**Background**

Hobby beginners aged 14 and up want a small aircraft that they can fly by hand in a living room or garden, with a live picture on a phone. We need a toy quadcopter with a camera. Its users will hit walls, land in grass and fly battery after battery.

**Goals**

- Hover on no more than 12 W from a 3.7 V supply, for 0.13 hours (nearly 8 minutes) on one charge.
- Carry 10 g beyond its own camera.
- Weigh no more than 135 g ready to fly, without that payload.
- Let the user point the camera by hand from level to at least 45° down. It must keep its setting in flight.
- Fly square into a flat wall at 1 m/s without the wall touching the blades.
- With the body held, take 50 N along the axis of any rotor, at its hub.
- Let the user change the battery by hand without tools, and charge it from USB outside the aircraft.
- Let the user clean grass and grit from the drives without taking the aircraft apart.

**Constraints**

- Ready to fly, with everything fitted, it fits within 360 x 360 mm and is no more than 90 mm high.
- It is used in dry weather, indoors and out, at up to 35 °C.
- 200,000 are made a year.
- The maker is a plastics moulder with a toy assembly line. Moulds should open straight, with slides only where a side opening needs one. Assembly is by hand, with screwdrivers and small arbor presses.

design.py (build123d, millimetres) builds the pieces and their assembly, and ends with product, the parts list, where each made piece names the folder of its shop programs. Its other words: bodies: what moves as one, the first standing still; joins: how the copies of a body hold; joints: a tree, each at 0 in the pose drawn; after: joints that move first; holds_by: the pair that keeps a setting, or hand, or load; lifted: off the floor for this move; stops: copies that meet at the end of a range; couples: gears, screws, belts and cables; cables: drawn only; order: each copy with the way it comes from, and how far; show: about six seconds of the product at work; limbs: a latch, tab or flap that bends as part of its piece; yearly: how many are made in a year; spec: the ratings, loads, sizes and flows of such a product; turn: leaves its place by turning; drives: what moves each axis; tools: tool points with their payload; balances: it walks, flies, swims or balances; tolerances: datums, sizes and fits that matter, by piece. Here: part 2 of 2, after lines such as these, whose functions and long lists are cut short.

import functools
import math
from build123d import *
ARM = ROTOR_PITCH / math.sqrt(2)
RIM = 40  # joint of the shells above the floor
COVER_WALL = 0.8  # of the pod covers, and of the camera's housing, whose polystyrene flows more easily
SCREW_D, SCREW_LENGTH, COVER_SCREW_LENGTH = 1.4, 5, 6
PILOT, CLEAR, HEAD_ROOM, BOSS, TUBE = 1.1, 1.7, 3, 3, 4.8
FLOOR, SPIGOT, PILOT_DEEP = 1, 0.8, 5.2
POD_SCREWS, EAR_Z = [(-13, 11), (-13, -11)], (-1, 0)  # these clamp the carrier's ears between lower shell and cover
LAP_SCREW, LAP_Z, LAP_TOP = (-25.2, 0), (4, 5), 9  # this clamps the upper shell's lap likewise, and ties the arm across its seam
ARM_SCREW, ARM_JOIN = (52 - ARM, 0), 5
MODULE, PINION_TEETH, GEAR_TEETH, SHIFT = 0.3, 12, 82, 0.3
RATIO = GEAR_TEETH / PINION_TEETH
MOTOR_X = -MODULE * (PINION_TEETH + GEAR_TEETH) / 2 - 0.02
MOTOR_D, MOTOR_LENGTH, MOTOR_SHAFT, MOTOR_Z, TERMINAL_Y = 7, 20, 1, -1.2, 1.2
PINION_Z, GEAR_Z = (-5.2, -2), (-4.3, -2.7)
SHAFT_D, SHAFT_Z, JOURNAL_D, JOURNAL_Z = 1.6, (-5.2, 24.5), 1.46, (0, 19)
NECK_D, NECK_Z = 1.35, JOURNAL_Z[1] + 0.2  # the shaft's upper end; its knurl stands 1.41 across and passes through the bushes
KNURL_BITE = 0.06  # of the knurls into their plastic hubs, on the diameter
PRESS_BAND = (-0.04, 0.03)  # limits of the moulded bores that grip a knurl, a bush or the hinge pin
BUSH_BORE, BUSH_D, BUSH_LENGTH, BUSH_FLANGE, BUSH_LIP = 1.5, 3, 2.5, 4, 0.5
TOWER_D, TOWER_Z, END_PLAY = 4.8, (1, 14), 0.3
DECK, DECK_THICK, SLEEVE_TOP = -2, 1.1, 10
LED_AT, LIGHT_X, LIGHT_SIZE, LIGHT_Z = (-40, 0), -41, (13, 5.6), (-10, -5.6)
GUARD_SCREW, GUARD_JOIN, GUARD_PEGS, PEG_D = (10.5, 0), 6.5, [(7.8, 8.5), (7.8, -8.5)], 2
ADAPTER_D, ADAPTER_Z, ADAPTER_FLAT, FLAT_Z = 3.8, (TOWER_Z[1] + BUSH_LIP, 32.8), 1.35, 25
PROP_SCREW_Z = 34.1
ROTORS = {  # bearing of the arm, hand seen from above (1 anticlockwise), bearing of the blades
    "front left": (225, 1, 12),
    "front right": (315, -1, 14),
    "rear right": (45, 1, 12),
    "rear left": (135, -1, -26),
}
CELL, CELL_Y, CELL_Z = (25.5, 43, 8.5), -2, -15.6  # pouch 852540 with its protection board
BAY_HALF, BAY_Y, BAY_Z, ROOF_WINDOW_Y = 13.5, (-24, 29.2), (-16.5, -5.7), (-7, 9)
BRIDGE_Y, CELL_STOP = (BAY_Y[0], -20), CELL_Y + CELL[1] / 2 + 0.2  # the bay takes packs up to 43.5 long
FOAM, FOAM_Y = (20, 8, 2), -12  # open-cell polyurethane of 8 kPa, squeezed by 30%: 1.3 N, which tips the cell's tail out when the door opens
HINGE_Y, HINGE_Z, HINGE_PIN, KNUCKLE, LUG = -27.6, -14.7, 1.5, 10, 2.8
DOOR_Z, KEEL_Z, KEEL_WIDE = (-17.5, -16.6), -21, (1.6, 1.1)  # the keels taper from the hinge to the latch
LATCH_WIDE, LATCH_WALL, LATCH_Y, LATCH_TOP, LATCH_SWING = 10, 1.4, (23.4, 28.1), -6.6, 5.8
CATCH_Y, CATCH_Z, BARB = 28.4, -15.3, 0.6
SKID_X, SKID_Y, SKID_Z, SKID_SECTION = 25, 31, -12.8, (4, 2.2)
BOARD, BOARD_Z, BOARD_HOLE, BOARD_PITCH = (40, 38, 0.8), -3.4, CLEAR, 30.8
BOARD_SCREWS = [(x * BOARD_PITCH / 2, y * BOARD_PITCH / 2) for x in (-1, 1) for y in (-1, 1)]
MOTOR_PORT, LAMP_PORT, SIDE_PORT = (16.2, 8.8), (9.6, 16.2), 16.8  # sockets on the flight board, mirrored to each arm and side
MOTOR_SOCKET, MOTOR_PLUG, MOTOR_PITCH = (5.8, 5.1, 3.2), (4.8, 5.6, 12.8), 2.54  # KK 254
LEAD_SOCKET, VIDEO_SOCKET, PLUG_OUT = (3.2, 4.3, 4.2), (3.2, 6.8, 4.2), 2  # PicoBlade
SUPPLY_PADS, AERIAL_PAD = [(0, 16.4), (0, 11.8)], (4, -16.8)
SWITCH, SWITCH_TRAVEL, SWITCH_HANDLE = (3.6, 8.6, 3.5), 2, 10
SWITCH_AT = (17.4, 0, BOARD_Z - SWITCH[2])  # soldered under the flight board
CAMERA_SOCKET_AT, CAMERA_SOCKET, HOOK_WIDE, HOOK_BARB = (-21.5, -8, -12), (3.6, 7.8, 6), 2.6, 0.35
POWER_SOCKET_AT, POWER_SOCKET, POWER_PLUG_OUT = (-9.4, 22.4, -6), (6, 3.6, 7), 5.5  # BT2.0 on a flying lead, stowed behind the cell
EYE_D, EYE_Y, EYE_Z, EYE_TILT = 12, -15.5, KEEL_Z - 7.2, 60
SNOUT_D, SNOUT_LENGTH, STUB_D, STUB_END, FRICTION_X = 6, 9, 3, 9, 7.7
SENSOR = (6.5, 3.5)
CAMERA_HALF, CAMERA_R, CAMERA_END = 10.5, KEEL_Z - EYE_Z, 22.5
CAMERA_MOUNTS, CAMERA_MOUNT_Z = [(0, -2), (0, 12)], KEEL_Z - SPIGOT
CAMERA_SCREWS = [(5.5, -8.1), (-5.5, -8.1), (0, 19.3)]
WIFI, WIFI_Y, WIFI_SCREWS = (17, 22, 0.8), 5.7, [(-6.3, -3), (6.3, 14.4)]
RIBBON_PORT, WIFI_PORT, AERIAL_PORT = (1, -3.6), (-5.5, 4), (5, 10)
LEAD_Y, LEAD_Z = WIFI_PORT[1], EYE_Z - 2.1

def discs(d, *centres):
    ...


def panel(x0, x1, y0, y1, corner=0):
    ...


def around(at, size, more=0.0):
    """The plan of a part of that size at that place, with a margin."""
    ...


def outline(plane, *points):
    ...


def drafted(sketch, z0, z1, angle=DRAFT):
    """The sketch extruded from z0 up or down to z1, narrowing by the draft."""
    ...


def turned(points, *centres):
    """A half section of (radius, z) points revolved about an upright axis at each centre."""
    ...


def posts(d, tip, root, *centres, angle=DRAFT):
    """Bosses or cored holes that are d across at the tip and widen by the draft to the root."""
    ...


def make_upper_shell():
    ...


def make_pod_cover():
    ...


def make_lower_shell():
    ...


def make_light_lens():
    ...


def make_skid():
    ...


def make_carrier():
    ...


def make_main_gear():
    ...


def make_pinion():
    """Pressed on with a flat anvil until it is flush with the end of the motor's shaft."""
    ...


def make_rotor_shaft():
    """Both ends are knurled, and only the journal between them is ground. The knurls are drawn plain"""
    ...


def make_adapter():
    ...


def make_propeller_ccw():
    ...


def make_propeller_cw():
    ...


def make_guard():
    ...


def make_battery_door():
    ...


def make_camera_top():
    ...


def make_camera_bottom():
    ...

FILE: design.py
def make_camera_eye():
    """A ball on two stub axles along x. It looks along +z, and the lens module goes in from behind."""
    side, deep = SENSOR
    with BuildPart() as eye:
        Sphere(EYE_D / 2, rotation=(0, 0, 90))
        add(posts(SNOUT_D - 0.05, SNOUT_LENGTH, 2))
        with Locations(Rot(0, 90, 0)):
            add(turned([(0, -STUB_END), (STUB_D / 2 - 0.3, -STUB_END), (STUB_D / 2, 0.3 - STUB_END), (STUB_D / 2, STUB_END - 0.3), (STUB_D / 2 - 0.3, STUB_END), (0, STUB_END)]))
        split(bisect_by=Plane.XY.offset(-2.5))
        add(drafted(around((0, 0), (side, side), 0.1), deep - 2, -3, 0), mode=Mode.SUBTRACT)
        add(posts(4, SNOUT_LENGTH, 0), mode=Mode.SUBTRACT)
    return eye.part


def make_flight_board():
    with BuildPart() as board:
        with BuildSketch():
            RectangleRounded(*BOARD[:2], 2)
            with Locations(*BOARD_SCREWS):
                Circle(BOARD_HOLE / 2, mode=Mode.SUBTRACT)
        extrude(amount=BOARD[2])
    return board.part


def make_foam_pad():
    with BuildPart() as pad:
        with BuildSketch():
            RectangleRounded(*FOAM[:2], 2)
        extrude(amount=FOAM[2])
    return pad.part


# Bought parts

def make_screw(length=SCREW_LENGTH):
    d, head, high = SCREW_D, 0.95 * SCREW_D, 0.83 * SCREW_D
    with BuildPart() as screw:
        revolve(outline(Plane.XZ, (0, -length), (0.15, -length), (d / 2, 0.8 * d - length), (d / 2, 0), (head, 0), (head, 0.48 * d), (0.7 * head, high), (0, high)), Axis.Z)
        with Locations((0, 0, high)), PolarLocations(0, 2, angular_range=180):
            Box(head, 0.25 * d, 0.9 * d, mode=Mode.SUBTRACT)
    return screw.part


def make_motor_can():
    r = MOTOR_D / 2
    with BuildPart() as can:
        revolve(outline(Plane.XZ, (0.52, 0), (r - 0.3, 0), (r, 0.3), (r, MOTOR_LENGTH - 1), (r - 0.3, MOTOR_LENGTH - 1), (r - 0.3, MOTOR_LENGTH), (0, MOTOR_LENGTH),
                        (0, MOTOR_LENGTH - 1.9), (0.52, MOTOR_LENGTH - 1.9)), Axis.Z)
        add(drafted(discs(1.2, (0, TERMINAL_Y), (0, -TERMINAL_Y)), MOTOR_LENGTH, MOTOR_LENGTH + 0.9, 0))
    return can.part


def make_motor_rotor():
    with BuildPart() as rotor:
        add(drafted(discs(MOTOR_SHAFT), PINION_Z[0] - MOTOR_Z, MOTOR_LENGTH - 2, 0))
        chamfer(rotor.edges().group_by(Axis.Z)[0], 0.15)
        with PolarLocations(MOTOR_SHAFT / 2 - 0.04, 8):  # straight knurl for the pinion
            add(drafted(outline(Plane.XY, (0, -0.1), (0.04 + KNURL_BITE / 2, 0), (0, 0.1)), -3.7, -1.2, 0))
    return rotor.part


def make_bush():
    with BuildPart() as bush:
        revolve(outline(Plane.XZ, (BUSH_BORE / 2, BUSH_LIP), (BUSH_FLANGE / 2, BUSH_LIP), (BUSH_FLANGE / 2, 0), (BUSH_D / 2, 0), (BUSH_D / 2, 0.2 - BUSH_LENGTH),
                        (BUSH_D / 2 - 0.2, -BUSH_LENGTH), (BUSH_BORE / 2, -BUSH_LENGTH)), Axis.Z)
    return bush.part


def make_led():
    with BuildPart() as led:
        add(turned([(0, 0), (1.9, 0), (1.9, 1), (1.5, 1), (1.5, 5.2), (0, 5.2)]))
        fillet(led.edges().group_by(Axis.Z)[-1], 1.4)
        with GridLocations(1, 2.5, 1, 2):
            Box(0.5, 0.5, 4, align=(Align.CENTER, Align.CENTER, Align.MAX))
    return led.part


def make_cell():
    with BuildPart() as cell:
        add(drafted(around((0, 0), CELL), 0, CELL[2], 0))
        fillet(cell.edges().filter_by(Axis.Y), 1.5)
    return cell.part


def make_socket(size):
    """A housing, open below, with a keyway in one corner."""
    with BuildPart() as socket:
        add(drafted(around((0, 0), size), 0, size[2], 0))
        add(make_plug((size[0] - 0.03, size[1] - 0.03, size[2])), mode=Mode.SUBTRACT)
    return socket.part


def make_plug(size, out=4):
    with BuildPart() as plug:
        add(drafted(around((0, 0), size, -0.5), -out, size[2] - 2, 0))
        chamfer(plug.edges().filter_by(Axis.Z).sort_by_distance((9, 9, 0))[0], 0.6)
    return plug.part


def motor_pins(side):
    with BuildSketch() as sketch:
        with GridLocations(1, MOTOR_PITCH, 1, 2):
            Rectangle(side, side)
    return sketch.sketch


def make_motor_socket():
    """Two square pins on a base, and a wall that keys and locks the plug."""
    wide, _, high = MOTOR_SOCKET
    with BuildPart() as socket:
        add(drafted(around((0, 0), MOTOR_SOCKET), 0, high, 0))
        add([drafted(panel(wide / 2 - 0.9, wide / 2, -MOTOR_PITCH / 2, MOTOR_PITCH / 2), high, 11.7, 0), drafted(motor_pins(0.64), high, 10.7, 0)])
    return socket.part


def make_motor_plug():
    low = MOTOR_SOCKET[2]
    with BuildPart() as plug:
        add(drafted(around((-0.45, 0), MOTOR_PLUG), low, low + MOTOR_PLUG[2], 0))
        add(drafted(motor_pins(0.62), low, 11.2, 0), mode=Mode.SUBTRACT)
    return plug.part


def make_switch_body():
    with BuildPart() as body:
        add(drafted(around((0, 0), SWITCH), 0, SWITCH[2], 0))
        add(drafted(around((0, 0), (1.6, 1.5 + SWITCH_TRAVEL)), 0, 0.5, 0), mode=Mode.SUBTRACT)
        add(drafted(around((0, 0), (2.6, 4 + SWITCH_TRAVEL)), 0.4, 2.2, 0), mode=Mode.SUBTRACT)
    return body.part


def make_switch_slider():
    with BuildPart() as slider:
        add(drafted(around((0, 0), (2.5, 4)), 0.45, 2.15, 0))
        add(drafted(around((0, 0), (1.5, 1.5)), -SWITCH_HANDLE, 0.45, 0))
    return slider.part


def make_lens_module():
    side, deep = SENSOR
    with BuildPart() as module:
        add(drafted(around((0, 0), (side, side)), -2, deep - 2, 0))
        add(drafted(discs(3.8), deep - 2, SNOUT_LENGTH - 0.6, 0))
        with Locations((0, 0, SNOUT_LENGTH - 0.6)):
            Cone(0.6, 1.3, 0.8, mode=Mode.SUBTRACT)
    return module.part


def make_wifi_board():
    with BuildPart() as board:
        with BuildSketch():
            with Locations((0, WIFI_Y)):
                RectangleRounded(*WIFI[:2], 1)
            with Locations(*WIFI_SCREWS):
                Circle(CLEAR / 2, mode=Mode.SUBTRACT)
        extrude(amount=-WIFI[2])
        for at, size, high in (((1.5, 4), (7, 7), 1), ((-2, 12.5), (9, 6), 1.8), (RIBBON_PORT, (8, 2.6), 1.2), (WIFI_PORT, (4, 6), 2.6), (AERIAL_PORT, (2.4, 2.4), 1.4)):
            add(drafted(around(at, size), -WIFI[2], -WIFI[2] - high, 0))  # processor, radio, ribbon socket, lead socket, aerial socket
    return board.part


def make_lead_stop():
    """Sits on the camera's lead behind the notch, and takes a pull off the socket."""
    with BuildPart() as stop:
        add(turned([(0.5, 0), (1.1, 0), (1.1, 1.2), (0.5, 1.2)]))
    return stop.part


def make_friction_ring():
    with BuildPart() as ring:
        Torus(STUB_D / 2 + 0.5, 0.5)
    return ring.part


def make_hinge_pin():
    """Grooved pin ISO 8741: the raised edges of its three grooves bite into one lug."""
    with BuildPart() as pin:
        add(drafted(discs(HINGE_PIN), 0, 16, 0))
        chamfer(pin.edges().filter_by(GeomType.CIRCLE), 0.15)
        with PolarLocations(HINGE_PIN / 2 - 0.04, 3):
            add(drafted(outline(Plane.XY, (0, -0.15), (0.08, 0), (0, 0.15)), 8, 15.7, 0))
    return pin.part


# Places

BODY = Pos(0, 0, RIM)
DOWN = Rot(180, 0, 0)
PODS = [BODY * Rot(0, 0, bearing) * Pos(ARM, 0, 0) for bearing, _, _ in ROTORS.values()]
HUBS = [pod * Rot(0, 0, blades - bearing) for pod, (bearing, _, blades) in zip(PODS, ROTORS.values())]
MOTORS = [pod * Pos(MOTOR_X, 0, MOTOR_Z) for pod in PODS]
EYE = BODY * Pos(0, EYE_Y, EYE_Z) * Rot(90, 0, 0)
BOARD_TOP = BODY * Pos(0, 0, BOARD_Z + BOARD[2])
CORNERS = [(-1, -1), (1, -1), (1, 1), (-1, 1)]  # in the order of the rotors
MOTOR_PORTS = [BOARD_TOP * Pos(x * MOTOR_PORT[0], y * MOTOR_PORT[1], 0) * Rot(0, 0, 90 - 90 * y) for x, y in CORNERS]
LEAD_PORTS = [BOARD_TOP * Pos(x * LAMP_PORT[0], y * LAMP_PORT[1], LEAD_SOCKET[2]) * Rot(0, 0, 90 * y) for x, y in CORNERS]
VIDEO_PORT = BOARD_TOP * Pos(-SIDE_PORT, 0, VIDEO_SOCKET[2])

if __name__ == "__main__":
    cover, guard, carrier, lens, skid = make_pod_cover(), make_guard(), make_carrier(), make_light_lens(), make_skid()
    gear, pinion, shaft, adapter, bush = make_main_gear(), make_pinion(), make_rotor_shaft(), make_adapter(), make_bush()
    can, rotor, led, screw = make_motor_can(), make_motor_rotor(), make_led(), make_screw()
    ccw, cw, cover_screw = make_propeller_ccw(), make_propeller_cw(), make_screw(COVER_SCREW_LENGTH)
    assembly = Compound(children=[
        BODY * make_lower_shell(),  # Lower shell-1
        BODY * make_upper_shell(),  # Upper shell-1
        *[pod * cover for pod in PODS],  # Pod cover
        *[pod * guard for pod in PODS],  # Guard
        *[pod * carrier for pod in PODS],  # Drive carrier
        *[pod * Pos(0, 0, TOWER_Z[1]) * bush for pod in PODS],  # Bush
        *[pod * Pos(0, 0, TOWER_Z[0]) * DOWN * bush for pod in PODS],  # Bush
        *[place * can for place in MOTORS[0::2]],  # Motor A
        *[place * can for place in MOTORS[1::2]],  # Motor B
        *[place * rotor for place in MOTORS[0::2]],  # Motor A rotor
        *[place * rotor for place in MOTORS[1::2]],  # Motor B rotor
        *[pod * Pos(MOTOR_X, 0, 0) * Rot(0, 0, 180 / PINION_TEETH) * pinion for pod in PODS],  # Pinion
        *[pod * gear for pod in PODS],  # Main gear
        *[pod * shaft for pod in PODS],  # Rotor shaft
        *[hub * adapter for hub in HUBS],  # Adapter
        *[hub * ccw for hub in HUBS[0::2]],  # Propeller CCW
        *[hub * cw for hub in HUBS[1::2]],  # Propeller CW
        *[hub * Pos(0, 0, PROP_SCREW_Z) * screw for hub in HUBS],  # Propeller screw
        *[pod * lens for pod in PODS[:2]],  # Front light lens
        *[pod * lens for pod in PODS[2:]],  # Rear light lens
        *[pod * Pos(*LED_AT, DECK + DECK_THICK + 1) * DOWN * led for pod in PODS],  # LED
        *[pod * Pos(*at, EAR_Z[0] - FLOOR) * DOWN * cover_screw for pod in PODS for at in POD_SCREWS],  # Cover screw
        *[pod * Pos(*LAP_SCREW, LAP_Z[0] - FLOOR) * DOWN * cover_screw for pod in PODS],  # Lap screw
        *[pod * Pos(*ARM_SCREW, ARM_JOIN - FLOOR) * DOWN * screw for pod in PODS],  # Shell screw
        *[pod * Pos(*GUARD_SCREW, GUARD_JOIN + FLOOR) * screw for pod in PODS],  # Guard screw
        *[BODY * Pos(x * SKID_X, 0, 0) * skid for x in (-1, 1)],  # Skid
        *[BODY * Pos(x * SKID_X, y * SKID_Y, SKID_Z - FLOOR) * DOWN * screw for x in (-1, 1) for y in (-1, 1)],  # Skid screw
        BODY * Pos(0, 0, BOARD_Z) * make_flight_board(),  # Flight board-1
        *[BOARD_TOP * Pos(*at) * screw for at in BOARD_SCREWS],  # Board screw
        *[port * make_motor_socket() for port in MOTOR_PORTS],  # Motor socket
        *[port * make_motor_plug() for port in MOTOR_PORTS],  # Motor plug
        *[port * DOWN * make_socket(LEAD_SOCKET) for port in LEAD_PORTS],  # Lead socket
        *[port * DOWN * make_plug(LEAD_SOCKET, PLUG_OUT) for port in LEAD_PORTS],  # Lead plug
        VIDEO_PORT * DOWN * make_socket(VIDEO_SOCKET),  # Video socket-1
        VIDEO_PORT * DOWN * make_plug(VIDEO_SOCKET, PLUG_OUT),  # Video plug-1
        BODY * Pos(SWITCH_AT) * make_switch_body(),  # Power switch-1
        BODY * Pos(SWITCH_AT) * Pos(0, -SWITCH_TRAVEL / 2, 0) * make_switch_slider(),  # Switch slider-1
        BODY * Pos(POWER_SOCKET_AT) * make_socket(POWER_SOCKET),  # Power socket-1
        BODY * Pos(POWER_SOCKET_AT) * make_plug(POWER_SOCKET, POWER_PLUG_OUT),  # Battery plug-1
        BODY * Pos(CAMERA_SOCKET_AT) * make_socket(CAMERA_SOCKET),  # Camera socket-1
        BODY * Pos(CAMERA_SOCKET_AT) * make_plug(CAMERA_SOCKET),  # Camera plug-1
        BODY * Pos(0, FOAM_Y, BAY_Z[1] - FOAM[2]) * make_foam_pad(),  # Foam pad-1
        BODY * Pos(0, CELL_Y, CELL_Z) * make_cell(),  # Battery-1
        BODY * make_battery_door(),  # Battery door-1
        BODY * Pos(-8, HINGE_Y, HINGE_Z) * Rot(0, 90, 0) * make_hinge_pin(),  # Hinge pin-1
        BODY * make_camera_top(),  # Camera top-1
        BODY * make_camera_bottom(),  # Camera bottom-1
        EYE * make_camera_eye(),  # Camera eye-1
        EYE * make_lens_module(),  # Lens module-1
        EYE * Pos(FRICTION_X, 0, 0) * Rot(0, 90, 0) * make_friction_ring(),  # Friction ring-1
        BODY * Pos(0, 0, EYE_Z) * make_wifi_board(),  # Wi-Fi board-1
        BODY * Pos(COVER_WALL - CAMERA_HALF + 0.1, LEAD_Y, LEAD_Z) * Rot(0, 90, 0) * make_lead_stop(),  # Lead stop-1
        *[BODY * Pos(*at, CAMERA_MOUNT_Z - FLOOR) * DOWN * screw for at in CAMERA_MOUNTS],  # Mount screw
        *[BODY * Pos(*at, EYE_Z - WIFI[2]) * DOWN * screw for at in WIFI_SCREWS],  # Wi-Fi screw
        *[BODY * Pos(*at, EYE_Z - FLOOR) * DOWN * screw for at in CAMERA_SCREWS],  # Camera screw
    ])


def moulded(folder, material, finish, **more):
    return {"folder": folder, "material": material, "finish": finish, **more}


def bought(name, finish, material, grams):
    return {"bought": name, "finish": finish, "material": material, "grams": grams}


def spot(place, *at):
    return [round(v, 3) for v in (place * Pos(*at)).position]


def press_bores(*places):
    return {"features": [{"at": list(at), "size": list(PRESS_BAND)} for at in places]}


def copies(name, *numbers):
    return [f"{name}-{k}" for k in numbers]


def put(names, way=1, travel=30):
    """A step that comes from above (1), from below (-1) or along a vector."""
    return {"put": names, "from": [0, 0, way] if way in (1, -1) else way, "travel": travel}


PEARL, WHITE, NATURAL = "#c4c2d0 plastic", "#dcdae4 plastic", "#f0eee4 plastic"
MOTOR_A, MOTOR_B = (f"coreless DC motor 720 with knurled shaft, 3.7 V 1.5 A, 48000 rpm, {turn} at the shaft's end"
                    for turn in ("white and black leads, anticlockwise", "red and blue leads, clockwise"))
SLIDE_SWITCH = "slide switch SS12D00 with 10 mm handle, 50 V 0.5 A"
UP, FOUR = [0, 0, 1], range(1, 5)
CANS, ARMATURES, PROPELLERS = ([f"{names[k % 2]}-{k // 2 + 1}" for k in range(4)] for names in (("Motor A", "Motor B"), ("Motor A rotor", "Motor B rotor"), ("Propeller CCW", "Propeller CW")))
LENSES = copies("Front light lens", 1, 2) + copies("Rear light lens", 1, 2)
SOCKETS, PLUGS = (copies(f"Motor {half}", *FOUR) + copies(f"Lead {half}", *FOUR) + [f"Video {half}-1"] for half in ("socket", "plug"))
ARMS = list(zip(FOUR, ROTORS, CANS, ARMATURES, PROPELLERS))


def spin(turns):
    return {name: hand * 360 * turns for name, (_, hand, _) in ROTORS.items()}


# Wiring

RISE, FALL, FORE, AFT, INBOARD, OUTBOARD = (0, 0, 1), (0, 0, -1), (0, -1, 0), (0, 1, 0), (-1, 0, 0), (1, 0, 0)
LANE, LANE_Z = 3.8, 2.5  # where the leads pass the arm's screw tubes
BEND, TIGHT_BEND = 4.8, 3


def via(place, at, way, body="frame"):
    """A point on a cable's way and its heading there, both in the coordinates of a place."""
    return [body, spot(place, *at), [round(v, 3) for v in ((place * Pos(*way)).position - place.position).normalized()]]


def lead(d, colour, *through):
    return {"d": d, "finish": f"{colour} rubber", "through": list(through)}


def arch(start, end):
    """Rises at one point, and comes down at another that lies no lower."""
    a, b = Vector(start), Vector(end)
    across = Vector(b.X - a.X, b.Y - a.Y, 0) / 2
    up, turns = Vector(0, 0, across.length), [(math.cos(k * math.pi / 4), math.sin(k * math.pi / 4)) for k in range(5)]
    return [via(Location(), a, RISE), *(via(Location(), b - across * (1 + cos) + up * sin, across * sin + up * cos) for cos, sin in turns)]


def descent(pod, end, bend=BEND):
    """Out of the arm, over the board and down into a plug."""
    x, y, z = (pod.inverse() * Pos(*end)).position
    return via(pod, (x + bend, y, z + bend), INBOARD), via(pod, (x, y, z), FALL)


def arm_leads(pod, hand, motor_port, lamp_port):
    """The motor's pair runs along one side of the arm, and the lamp's along the other."""
    leads, top, back, tube, r = [], MOTOR_Z + MOTOR_LENGTH + 0.65, MOTOR_X - 5.4, ARM_SCREW[0], TIGHT_BEND
    for pole, colour in zip((1, -1), ("white", "black") if hand > 0 else ("red", "blue")):
        y, lane = -pole * hand * TERMINAL_Y, -hand * (LANE + pole * 0.45)
        leads.append(lead(0.8, colour, via(pod, (MOTOR_X - 0.5, y, top), INBOARD), via(pod, (back + r, y, top), INBOARD), via(pod, (back, y, top - r), FALL),
                          via(pod, (back, lane, LANE_Z + r), FALL), via(pod, (back - r, lane, LANE_Z), INBOARD), via(pod, (tube + 2, lane, LANE_Z), INBOARD),
                          *descent(pod, spot(motor_port, 0, -pole * MOTOR_PITCH / 2, MOTOR_SOCKET[2] + MOTOR_PLUG[2]), r)))
    for pole, colour in zip((-hand, hand), ("yellow", "green")):  # yellow is the anode's, on pin 1 of every plug
        pin, lane = (LED_AT[0], pole * hand * 1.25, DECK + DECK_THICK + 4.5), hand * (LANE + pole * 0.4)
        leads.append(lead(0.5, colour, via(pod, pin, INBOARD), via(pod, (tube + 3, lane, LANE_Z), INBOARD), via(pod, (tube - 4, lane, LANE_Z), INBOARD),
                          *descent(pod, spot(lamp_port, 0, pole * hand * 0.6, PLUG_OUT))))
    return leads


def supply_leads():
    """The cell's pair runs behind its tail to the plug. The board's pair is 70 long and lies in a loop under the back,
    so plug and socket come 30 mm out of the bay with the cell, and are joined and parted there."""
    leads, (x, y, z), tail = [], POWER_SOCKET_AT, CELL_Y + CELL[1] / 2
    for pole, colour, pad in zip((1, -1), ("red", "black"), SUPPLY_PADS):
        pin, low, r, level = x + pole, z - POWER_PLUG_OUT, 3.7 - pole * 0.6, 10.6 + pole * 0.6
        leads.append(lead(1, colour, via(BODY, (10.5, tail, low - r + 2.5), AFT), via(BODY, (10.5 - (y - tail), y, low - r + 2.5), INBOARD),
                          via(BODY, (pin + r, y, low - r), INBOARD), via(BODY, (pin, y, low), RISE)))
        leads.append(lead(1, colour, via(BOARD_TOP, (*pad, 0), RISE), via(BODY, (*pad, level - BEND), RISE), via(BODY, (pad[0], pad[1] - BEND, level), FORE), via(BODY, (pad[0], 0, level), FORE),
                          via(BODY, (pin / 2, pin / 2, level), INBOARD), via(BODY, (pin, 0, level), AFT), via(BODY, (pin, y - BEND, level), AFT),
                          via(BODY, (pin, y, level - BEND), FALL), via(BODY, (pin, y, z + POWER_SOCKET[2]), FALL)))
    return leads


def camera_leads():
    """Board to belly socket, a loop past the door's hinge into the camera, and the sensor's ribbon."""
    (x, y, z), level, side = CAMERA_SOCKET_AT, LEAD_Z, -CAMERA_HALF - 1
    return [
        lead(1, "grey", *arch(spot(BODY, x, y, z + CAMERA_SOCKET[2]), spot(VIDEO_PORT, 0, 0, PLUG_OUT))),
        lead(1, "grey", via(BODY, (x, y, z - 4), FALL), via(BODY, (x, y - BEND, z - 4 - BEND), FORE), via(BODY, (x + 0.5, HINGE_Y + 1 + BEND, z - 4 - BEND), FORE),
             via(BODY, (x + 4, HINGE_Y + 1, z - 7 - BEND), (1, 0, -1)), via(BODY, (side - BEND, LEAD_Y - BEND, level), AFT, "door"),
             via(BODY, (side, LEAD_Y, level), OUTBOARD, "door"), via(BODY, (WIFI_PORT[0] - 2, LEAD_Y, level), OUTBOARD, "door")),
        lead(0.2, "orange", via(EYE, (0, 0, -2), FALL, "eye"), via(BODY, (0.5, EYE_Y + 7, EYE_Z - 4.5), AFT, "door"),
             via(BODY, (RIBBON_PORT[0], RIBBON_PORT[1] - 1.3, EYE_Z - 1.4), AFT, "door")),
    ]


def aerials():
    (x, y), z = AERIAL_PORT, EYE_Z - 1.6
    return [
        lead(0.8, "black", via(BODY, (x - 0.6, y + 1.2, z), AFT, "door"), via(BODY, (x - 1, y + BEND, z - 0.4), AFT, "door"),
             via(BODY, (x, CAMERA_END - 2, z), AFT, "door"), via(BODY, (x, CAMERA_END + 12, z), AFT, "door")),
        lead(0.5, "white", via(BOARD_TOP, (*AERIAL_PAD, 0), RISE), via(BOARD_TOP, (AERIAL_PAD[0], AERIAL_PAD[1] + 10, 14), AFT), via(BOARD_TOP, (AERIAL_PAD[0], 5, 14), AFT)),
    ]


product = {
    "name": "Toy camera quadcopter",
    "yearly": 200000,
    "pieces": {
        "Lower shell": moulded("lower_shell", "ABS", PEARL),
        "Upper shell": moulded("upper_shell", "ABS", PEARL),  # a warning to keep clear of the blades is pad-printed on its back
        "Pod cover": moulded("pod_cover", "PC-ABS", PEARL),  # its rib keeps the hot can down: the drive carrier's grade
        "Guard": moulded("guard", "PP", WHITE),
        "Propeller CCW": moulded("propeller_ccw", "PP", WHITE),
        "Propeller CW": moulded("propeller_cw", "PP", WHITE),
        "Drive carrier": moulded("drive_carrier", "PC-ABS", WHITE),  # holds the hot motor: a grade that softens at 130 C (Vicat)
        "Main gear": moulded("main_gear", "acetal (POM)", NATURAL),
        "Pinion": moulded("pinion", "PA6", NATURAL),
        "Adapter": moulded("adapter", "acetal (POM)", NATURAL),
        "Rotor shaft": {"folder": "rotor_shaft", "material": "stainless steel 420", "finish": "stainless steel"},
        "Front light lens": moulded("light_lens", "PS", "#f0603c plastic"),
        "Rear light lens": moulded("light_lens", "PS", "#30b088 plastic"),
        "Skid": moulded("skid", "PP", WHITE),
        "Battery door": moulded("battery_door", "ABS", PEARL),
        "Camera top": moulded("camera_top", "HIPS", WHITE),
        "Camera bottom": moulded("camera_bottom", "HIPS", WHITE),
        "Camera eye": moulded("camera_eye", "HIPS", "black plastic"),
        "Flight board": {"folder": "flight_board", "material": "FR4", "finish": "green plastic"},
        "Foam pad": {"folder": "foam_pad", "material": "foam", "finish": "black foam"},
        "Motor A": bought(MOTOR_A, "chrome", "steel", 3.2),
        "Motor A rotor": bought(MOTOR_A, "steel", "steel", 0.12),
        "Motor B": bought(MOTOR_B, "chrome", "steel", 3.2),
        "Motor B rotor": bought(MOTOR_B, "steel", "steel", 0.12),
        "Bush": bought("oil-filled sintered bronze flanged bush 1.5 x 3 x 3", "bronze", "sintered bronze", 0.12),
        "Battery": bought("lithium polymer cell 852540, 3.7 V 600 mAh 25C, with protection circuit, 43 long", "aluminium", "aluminium", 16),
        "Battery plug": bought("battery plug BT2.0, 2 poles, polarised, 9 A, 15 A peak", NATURAL, "PA6", 0.25),
        "Power socket": bought("battery socket BT2.0 on a flying lead, 2 poles, polarised, 9 A, 15 A peak", NATURAL, "PA6", 0.25),
        "Camera plug": bought("plug, 4 poles, 1.25 mm, polarised, 1 A", NATURAL, "PA6", 0.1),
        "Camera socket": bought("socket, 4 poles, 1.25 mm, polarised, 1 A", NATURAL, "PA6", 0.1),
        "Motor socket": bought("board socket KK 254 6410, 2 poles, 4 A", NATURAL, "PA6", 0.21),
        "Motor plug": bought("plug KK 254 2695, 2 poles, 4 A", NATURAL, "PA6", 0.28),
        "Lead socket": bought("board socket PicoBlade 53047, 2 poles, 1 A", NATURAL, "PA6", 0.05),
        "Lead plug": bought("plug PicoBlade 51021, 2 poles, 1 A", NATURAL, "PA6", 0.03),
        "Video socket": bought("board socket PicoBlade 53047, 4 poles, 1 A", NATURAL, "PA6", 0.08),
        "Video plug": bought("plug PicoBlade 51021, 4 poles, 1 A", NATURAL, "PA6", 0.06),
        "Power switch": bought(SLIDE_SWITCH, "steel", "steel", 0.25),
        "Switch slider": bought(SLIDE_SWITCH, "black plastic", "acetal (POM)", 0.05),
        "Wi-Fi board": bought("Wi-Fi video transmitter circuit board 2.4 GHz, 3.7 V 0.8 W", "#1c4c9c plastic", "FR4", 1.8),
        "Lens module": bought("camera module 0.3 MP, 6.5 x 6.5, with ribbon", "black plastic", "PC", 0.3),
        "Lead stop": bought("strain relief sleeve 1 x 2.2 x 1.2, moulded on the lead", "grey plastic", "PVC", 0.005),
        "LED": {"bought": "LED 3"},
        "Friction ring": {"bought": "ORING 3x1"},
        "Hinge pin": bought("grooved pin ISO 8741, 1.5 x 16", "stainless steel", "stainless steel 304", 0.22),
        **{f"{name} screw": {"bought": "TAPPING 1.4x5"} for name in ("Propeller", "Shell", "Guard", "Skid", "Board", "Mount", "Wi-Fi", "Camera")},
        **{f"{name} screw": {"bought": "TAPPING 1.4x6"} for name in ("Cover", "Lap")},
    },
    "bodies": {
        "frame": ["Lower shell-1"],
        **{f"rotor {name}": [f"Main gear-{k}", f"Rotor shaft-{k}", f"Adapter-{k}", propeller, f"Propeller screw-{k}"] for k, name, _, _, propeller in ARMS},
        **{f"armature {name}": [armature, f"Pinion-{k}"] for k, name, _, armature, _ in ARMS},
        "door": ["Battery door-1", "Camera top-1", "Camera bottom-1", "Wi-Fi board-1", "Lead stop-1", "Friction ring-1", *copies("Mount screw", 1, 2), *copies("Wi-Fi screw", 1, 2), *copies("Camera screw", 1, 2, 3)],
        "eye": ["Camera eye-1", "Lens module-1"],
        "slider": ["Switch slider-1"],
    },
    "joins": [
        *[[a, b, "press"] for k, _, can, armature, _ in ARMS for a, b in (
            (f"Bush-{k}", f"Drive carrier-{k}"), (f"Bush-{k + 4}", f"Drive carrier-{k}"), (can, f"Drive carrier-{k}"),
            (f"Pinion-{k}", armature), (f"Main gear-{k}", f"Rotor shaft-{k}"), (f"Adapter-{k}", f"Rotor shaft-{k}"))],
        *[[name, "Lower shell-1", "glue"] for name in (*LENSES, "Foam pad-1")],
        ["Camera socket-1", "Lower shell-1", "snap"],
        ["Hinge pin-1", "Lower shell-1", "press"],
        *[[socket, "Flight board-1", "solder"] for socket in (*SOCKETS, "Power switch-1")],  # by pins through the board, which are not drawn
        # Plugs come with their leads, hold by their contacts and a detent, and are pulled by hand
        *[[plug, socket, "press"] for plug, socket in zip([*PLUGS, "Battery plug-1", "Camera plug-1"], [*SOCKETS, "Power socket-1", "Camera socket-1"])],
        *[[f"LED-{k}", f"Drive carrier-{k}", "glue"] for k in FOUR],
        ["Lens module-1", "Camera eye-1", "glue"],
    ],
    "joints": [
        *[{"name": name, "type": "hinge", "on": "frame", "moves": f"rotor {name}", "at": spot(pod, 0, 0, sum(TOWER_Z) / 2), "axis": UP} for name, pod in zip(ROTORS, PODS)],
        *[{"name": f"motor {name}", "type": "hinge", "on": "frame", "moves": f"armature {name}", "at": spot(motor, 0, 0, MOTOR_LENGTH / 2), "axis": UP} for name, motor in zip(ROTORS, MOTORS)],
        {"name": "door", "type": "hinge", "on": "frame", "moves": "door", "at": spot(BODY, 0, HINGE_Y, HINGE_Z), "axis": [-1, 0, 0], "range": [0, 90],
         "after": {"latch": LATCH_SWING}, "holds_by": ["Battery door-1", "Lower shell-1"], "lifted": True},
        {"name": "camera tilt", "type": "hinge", "on": "door", "moves": "eye", "at": spot(EYE, 0, 0, 0), "axis": [1, 0, 0], "range": [0, EYE_TILT], "holds_by": ["Friction ring-1", "Camera eye-1"]},
        {"name": "switch", "type": "slide", "on": "frame", "moves": "slider", "at": spot(BODY, *SWITCH_AT), "axis": [0, 1, 0], "range": [0, SWITCH_TRAVEL], "holds_by": ["Switch slider-1", "Power switch-1"]},
    ],
    # The whole U bends, and lets go at about 4 N on the tab and 13 MPa; here its outer leg swings alone
    "limbs": [{"name": "latch", "of": "Battery door-1", "box": [[-LATCH_WIDE / 2 - 0.2, sum(LATCH_Y) / 2, DOOR_Z[0] - 2], [LATCH_WIDE / 2 + 0.2, CATCH_Y + 1, LATCH_TOP - 2.1]],
               "at": spot(BODY, 0, LATCH_Y[1] - LATCH_WALL / 2 - 0.1, LATCH_TOP - 2.1), "axis": [-1, 0, 0], "range": [0, LATCH_SWING]}],

    "stops": [
        {"joint": "camera tilt", "at": 0, "between": ["Camera eye-1", "Camera top-1"]},
        {"joint": "camera tilt", "at": EYE_TILT, "between": ["Camera eye-1", "Camera bottom-1"]},
        *[{"joint": "door", "at": at, "between": ["Battery door-1", "Lower shell-1"]} for at in (0, 90)],
        *[{"joint": "switch", "at": at, "between": ["Switch slider-1", "Power switch-1"]} for at in (0, SWITCH_TRAVEL)],
    ],
    "couples": [{"follows": f"motor {name}", "drive": name, "ratio": -RATIO, "between": [f"Pinion-{k}", f"Main gear-{k}"]} for k, name, *_ in ARMS],
    # A motor has 0.72 mN m/A and 0.81 ohm cold, and the mesh passes on 90%. A rotor hovers at 3500 rpm and 0.95 A. At full power (1.5 A at most) it lifts
    # 48 g at 4400 rpm on a fresh cell, and 40 g with a hot motor on a half-empty one. Stalled, it takes 4.2 A, for 0.2 s at most.
    "drives": [{"joint": name, "by": [can, armature], "rated": 0.0057, "peak": 0.018, "speed": 4400 * 6, "brake": False} for _, name, can, armature, _ in ARMS],
    "tools": [{"on": "Lens module-1", "at": spot(EYE, 0, 0, SNOUT_LENGTH), "payload_kg": 0.01}],
    "balances": True,
    # Rails: CELL, 3.7 V, 3.2 A hovering, 6.4 A at full power and 14 A with all four rotors blocked, from the protected cell
    #        by the BT2.0 pair and a flying lead of AWG 22, which is soldered to J11 before the board goes in.
    #        VBAT_L and VBAT_R, behind the 5 A fuses F1 and F2 against a short, each for the two motors of its side.
    #        VSW, behind the 0.75 A fuse F3 and the slide switch SW1, 0.3 A, for lamps, camera and regulator; switching off drops every motor's gate.
    #        +3V0, regulator U4, 50 mA, for controller U1, gyro and accelerometer U2 (I2C, on the board) and receiver U3 (wire aerial on J12).
    # Motors, 1.5 A each and 4.2 A stalled: MOSFETs Q1 to Q4 (5 A) with diodes D1 to D4, sockets J1 to J4 (4 A), a pair of AWG 26 leads in each arm.
    #        U1 switches them at 187.5 kHz (48 MHz in 256 steps), so the current runs on through the diodes and the coreless windings stay cool.
    #        No brakes or encoders. U1 reads each motor's shunt (R18 to R21) in the middle of a pulse, and the cell's volts on R1 and R2. A motor that takes
    #        over 1 A and over 0.55 A for each volt applied (duty x cell) is blocked: 0.2 s of that cuts all four, by when the winding has warmed by 22 K.
    # Lamps, 10 mA each: MOSFET Q5, sockets J5 to J8, a second pair in each arm.
    # Camera, 0.22 A: VSW, ground and two data lines from J9 by the belly socket to the Wi-Fi board, and a ribbon from there to the sensor.
    "cables": [*(wire for pod, (_, hand, _), *ports in zip(PODS, ROTORS.values(), MOTOR_PORTS, LEAD_PORTS) for wire in arm_leads(pod, hand, *ports)),
               *supply_leads(), *camera_leads(), *aerials()],
    "order": [
        put(["Lower shell-1"]),
        put(LENSES),
        put(["Camera socket-1"]),
        *[step for k, _, can, armature, _ in ARMS for step in (
            {"group": f"drive {k}", "steps": [
                put([f"Drive carrier-{k}"]),
                put([f"Bush-{k}"]),
                put([f"Bush-{k + 4}"], -1),
                {"group": f"spindle {k}", "steps": [put([f"Main gear-{k}"]), put([f"Rotor shaft-{k}"])]},
                put([f"@spindle {k}"], -1, 45),
                put([f"Adapter-{k}"]),
                {"group": f"motor {k}", "steps": [put([can, armature]), put([f"Pinion-{k}"], -1)]},
                put([f"@motor {k}"]),
                put([f"LED-{k}"])]},
            put([f"@drive {k}"], 1, 40))],
        {"group": "board", "steps": [put(["Flight board-1"]), put(SOCKETS), put(["Power switch-1", "Switch slider-1"], -1)]},
        put(["@board"]),
        put(["Power socket-1"]),
        put(copies("Board screw", *FOUR)),
        put(PLUGS),
        put(["Upper shell-1"]),
        put(copies("Shell screw", *FOUR), -1),
        put(copies("Pod cover", *FOUR), 1, 40),
        put(copies("Cover screw", *range(1, 9)) + copies("Lap screw", *FOUR), -1),
        put(["Foam pad-1"], -1),
        {"put": ["Battery-1"], "turn": {"at": spot(BODY, 0, BRIDGE_Y[1], CELL_Z), "axis": [-1, 0, 0], "angle": 10}, "path": [[0, 4.5, -0.8], [0, 0, -25]]},
        put(["Battery plug-1"], -1),
        {"group": "door with camera", "steps": [
            put(["Battery door-1"]),
            put(["Camera top-1"], -1),
            put(copies("Mount screw", 1, 2), -1),
            put(["Wi-Fi board-1"], -1),
            put(copies("Wi-Fi screw", 1, 2), -1),
            put(["Lead stop-1"], -1),
            {"group": "eye", "steps": [put(["Camera eye-1"]), put(["Lens module-1"], [0, 1, 0]), put(["Friction ring-1"], [1, 0, 0])]},
            put(["@eye"], -1),
            put(["Camera bottom-1"], -1),
            put(copies("Camera screw", 1, 2, 3), -1)]},
        put(["@door with camera"], -1),
        put(["Hinge pin-1"], [1, 0, 0], 17),
        put(["Camera plug-1"], -1),
        put(copies("Skid", 1, 2), -1),
        put(copies("Skid screw", *FOUR), -1),
        put(copies("Guard", *FOUR)),
        put(copies("Guard screw", *FOUR)),
        put(PROPELLERS),
        put(copies("Propeller screw", *FOUR)),
    ],
    "show": [
        {"move": {"switch": SWITCH_TRAVEL}, "seconds": 0.4},
        {"light": True, "seconds": 0.4},
        {"move": spin(1), "seconds": 1.2, "steady": True},
        {"move": {**spin(5), "camera tilt": EYE_TILT}, "seconds": 2, "steady": True},
        {"move": {**spin(9), "camera tilt": 0}, "seconds": 2, "steady": True},
    ],
    "tolerances": {
        "Pinion": press_bores((0, 0, sum(PINION_Z) / 2)),
        "Main gear": press_bores((0, 0, SHAFT_Z[0] / 2)),
        "Adapter": press_bores((0, 0, (ADAPTER_Z[0] + NECK_Z) / 2), (0, 0, (NECK_Z + SHAFT_Z[1]) / 2)),
        "Drive carrier": press_bores((0, 0, TOWER_Z[0] + BUSH_LENGTH / 2), (0, 0, TOWER_Z[1] - BUSH_LENGTH / 2)),
        "Lower shell": press_bores(*((way * (KNUCKLE + LUG) / 2, HINGE_Y, HINGE_Z) for way in (1, -1))),
    },
    "spec": {"size": [None, None, 80], "grams": 105, "volts": 3.7, "watts": 12, "run_hours": 0.13},
}
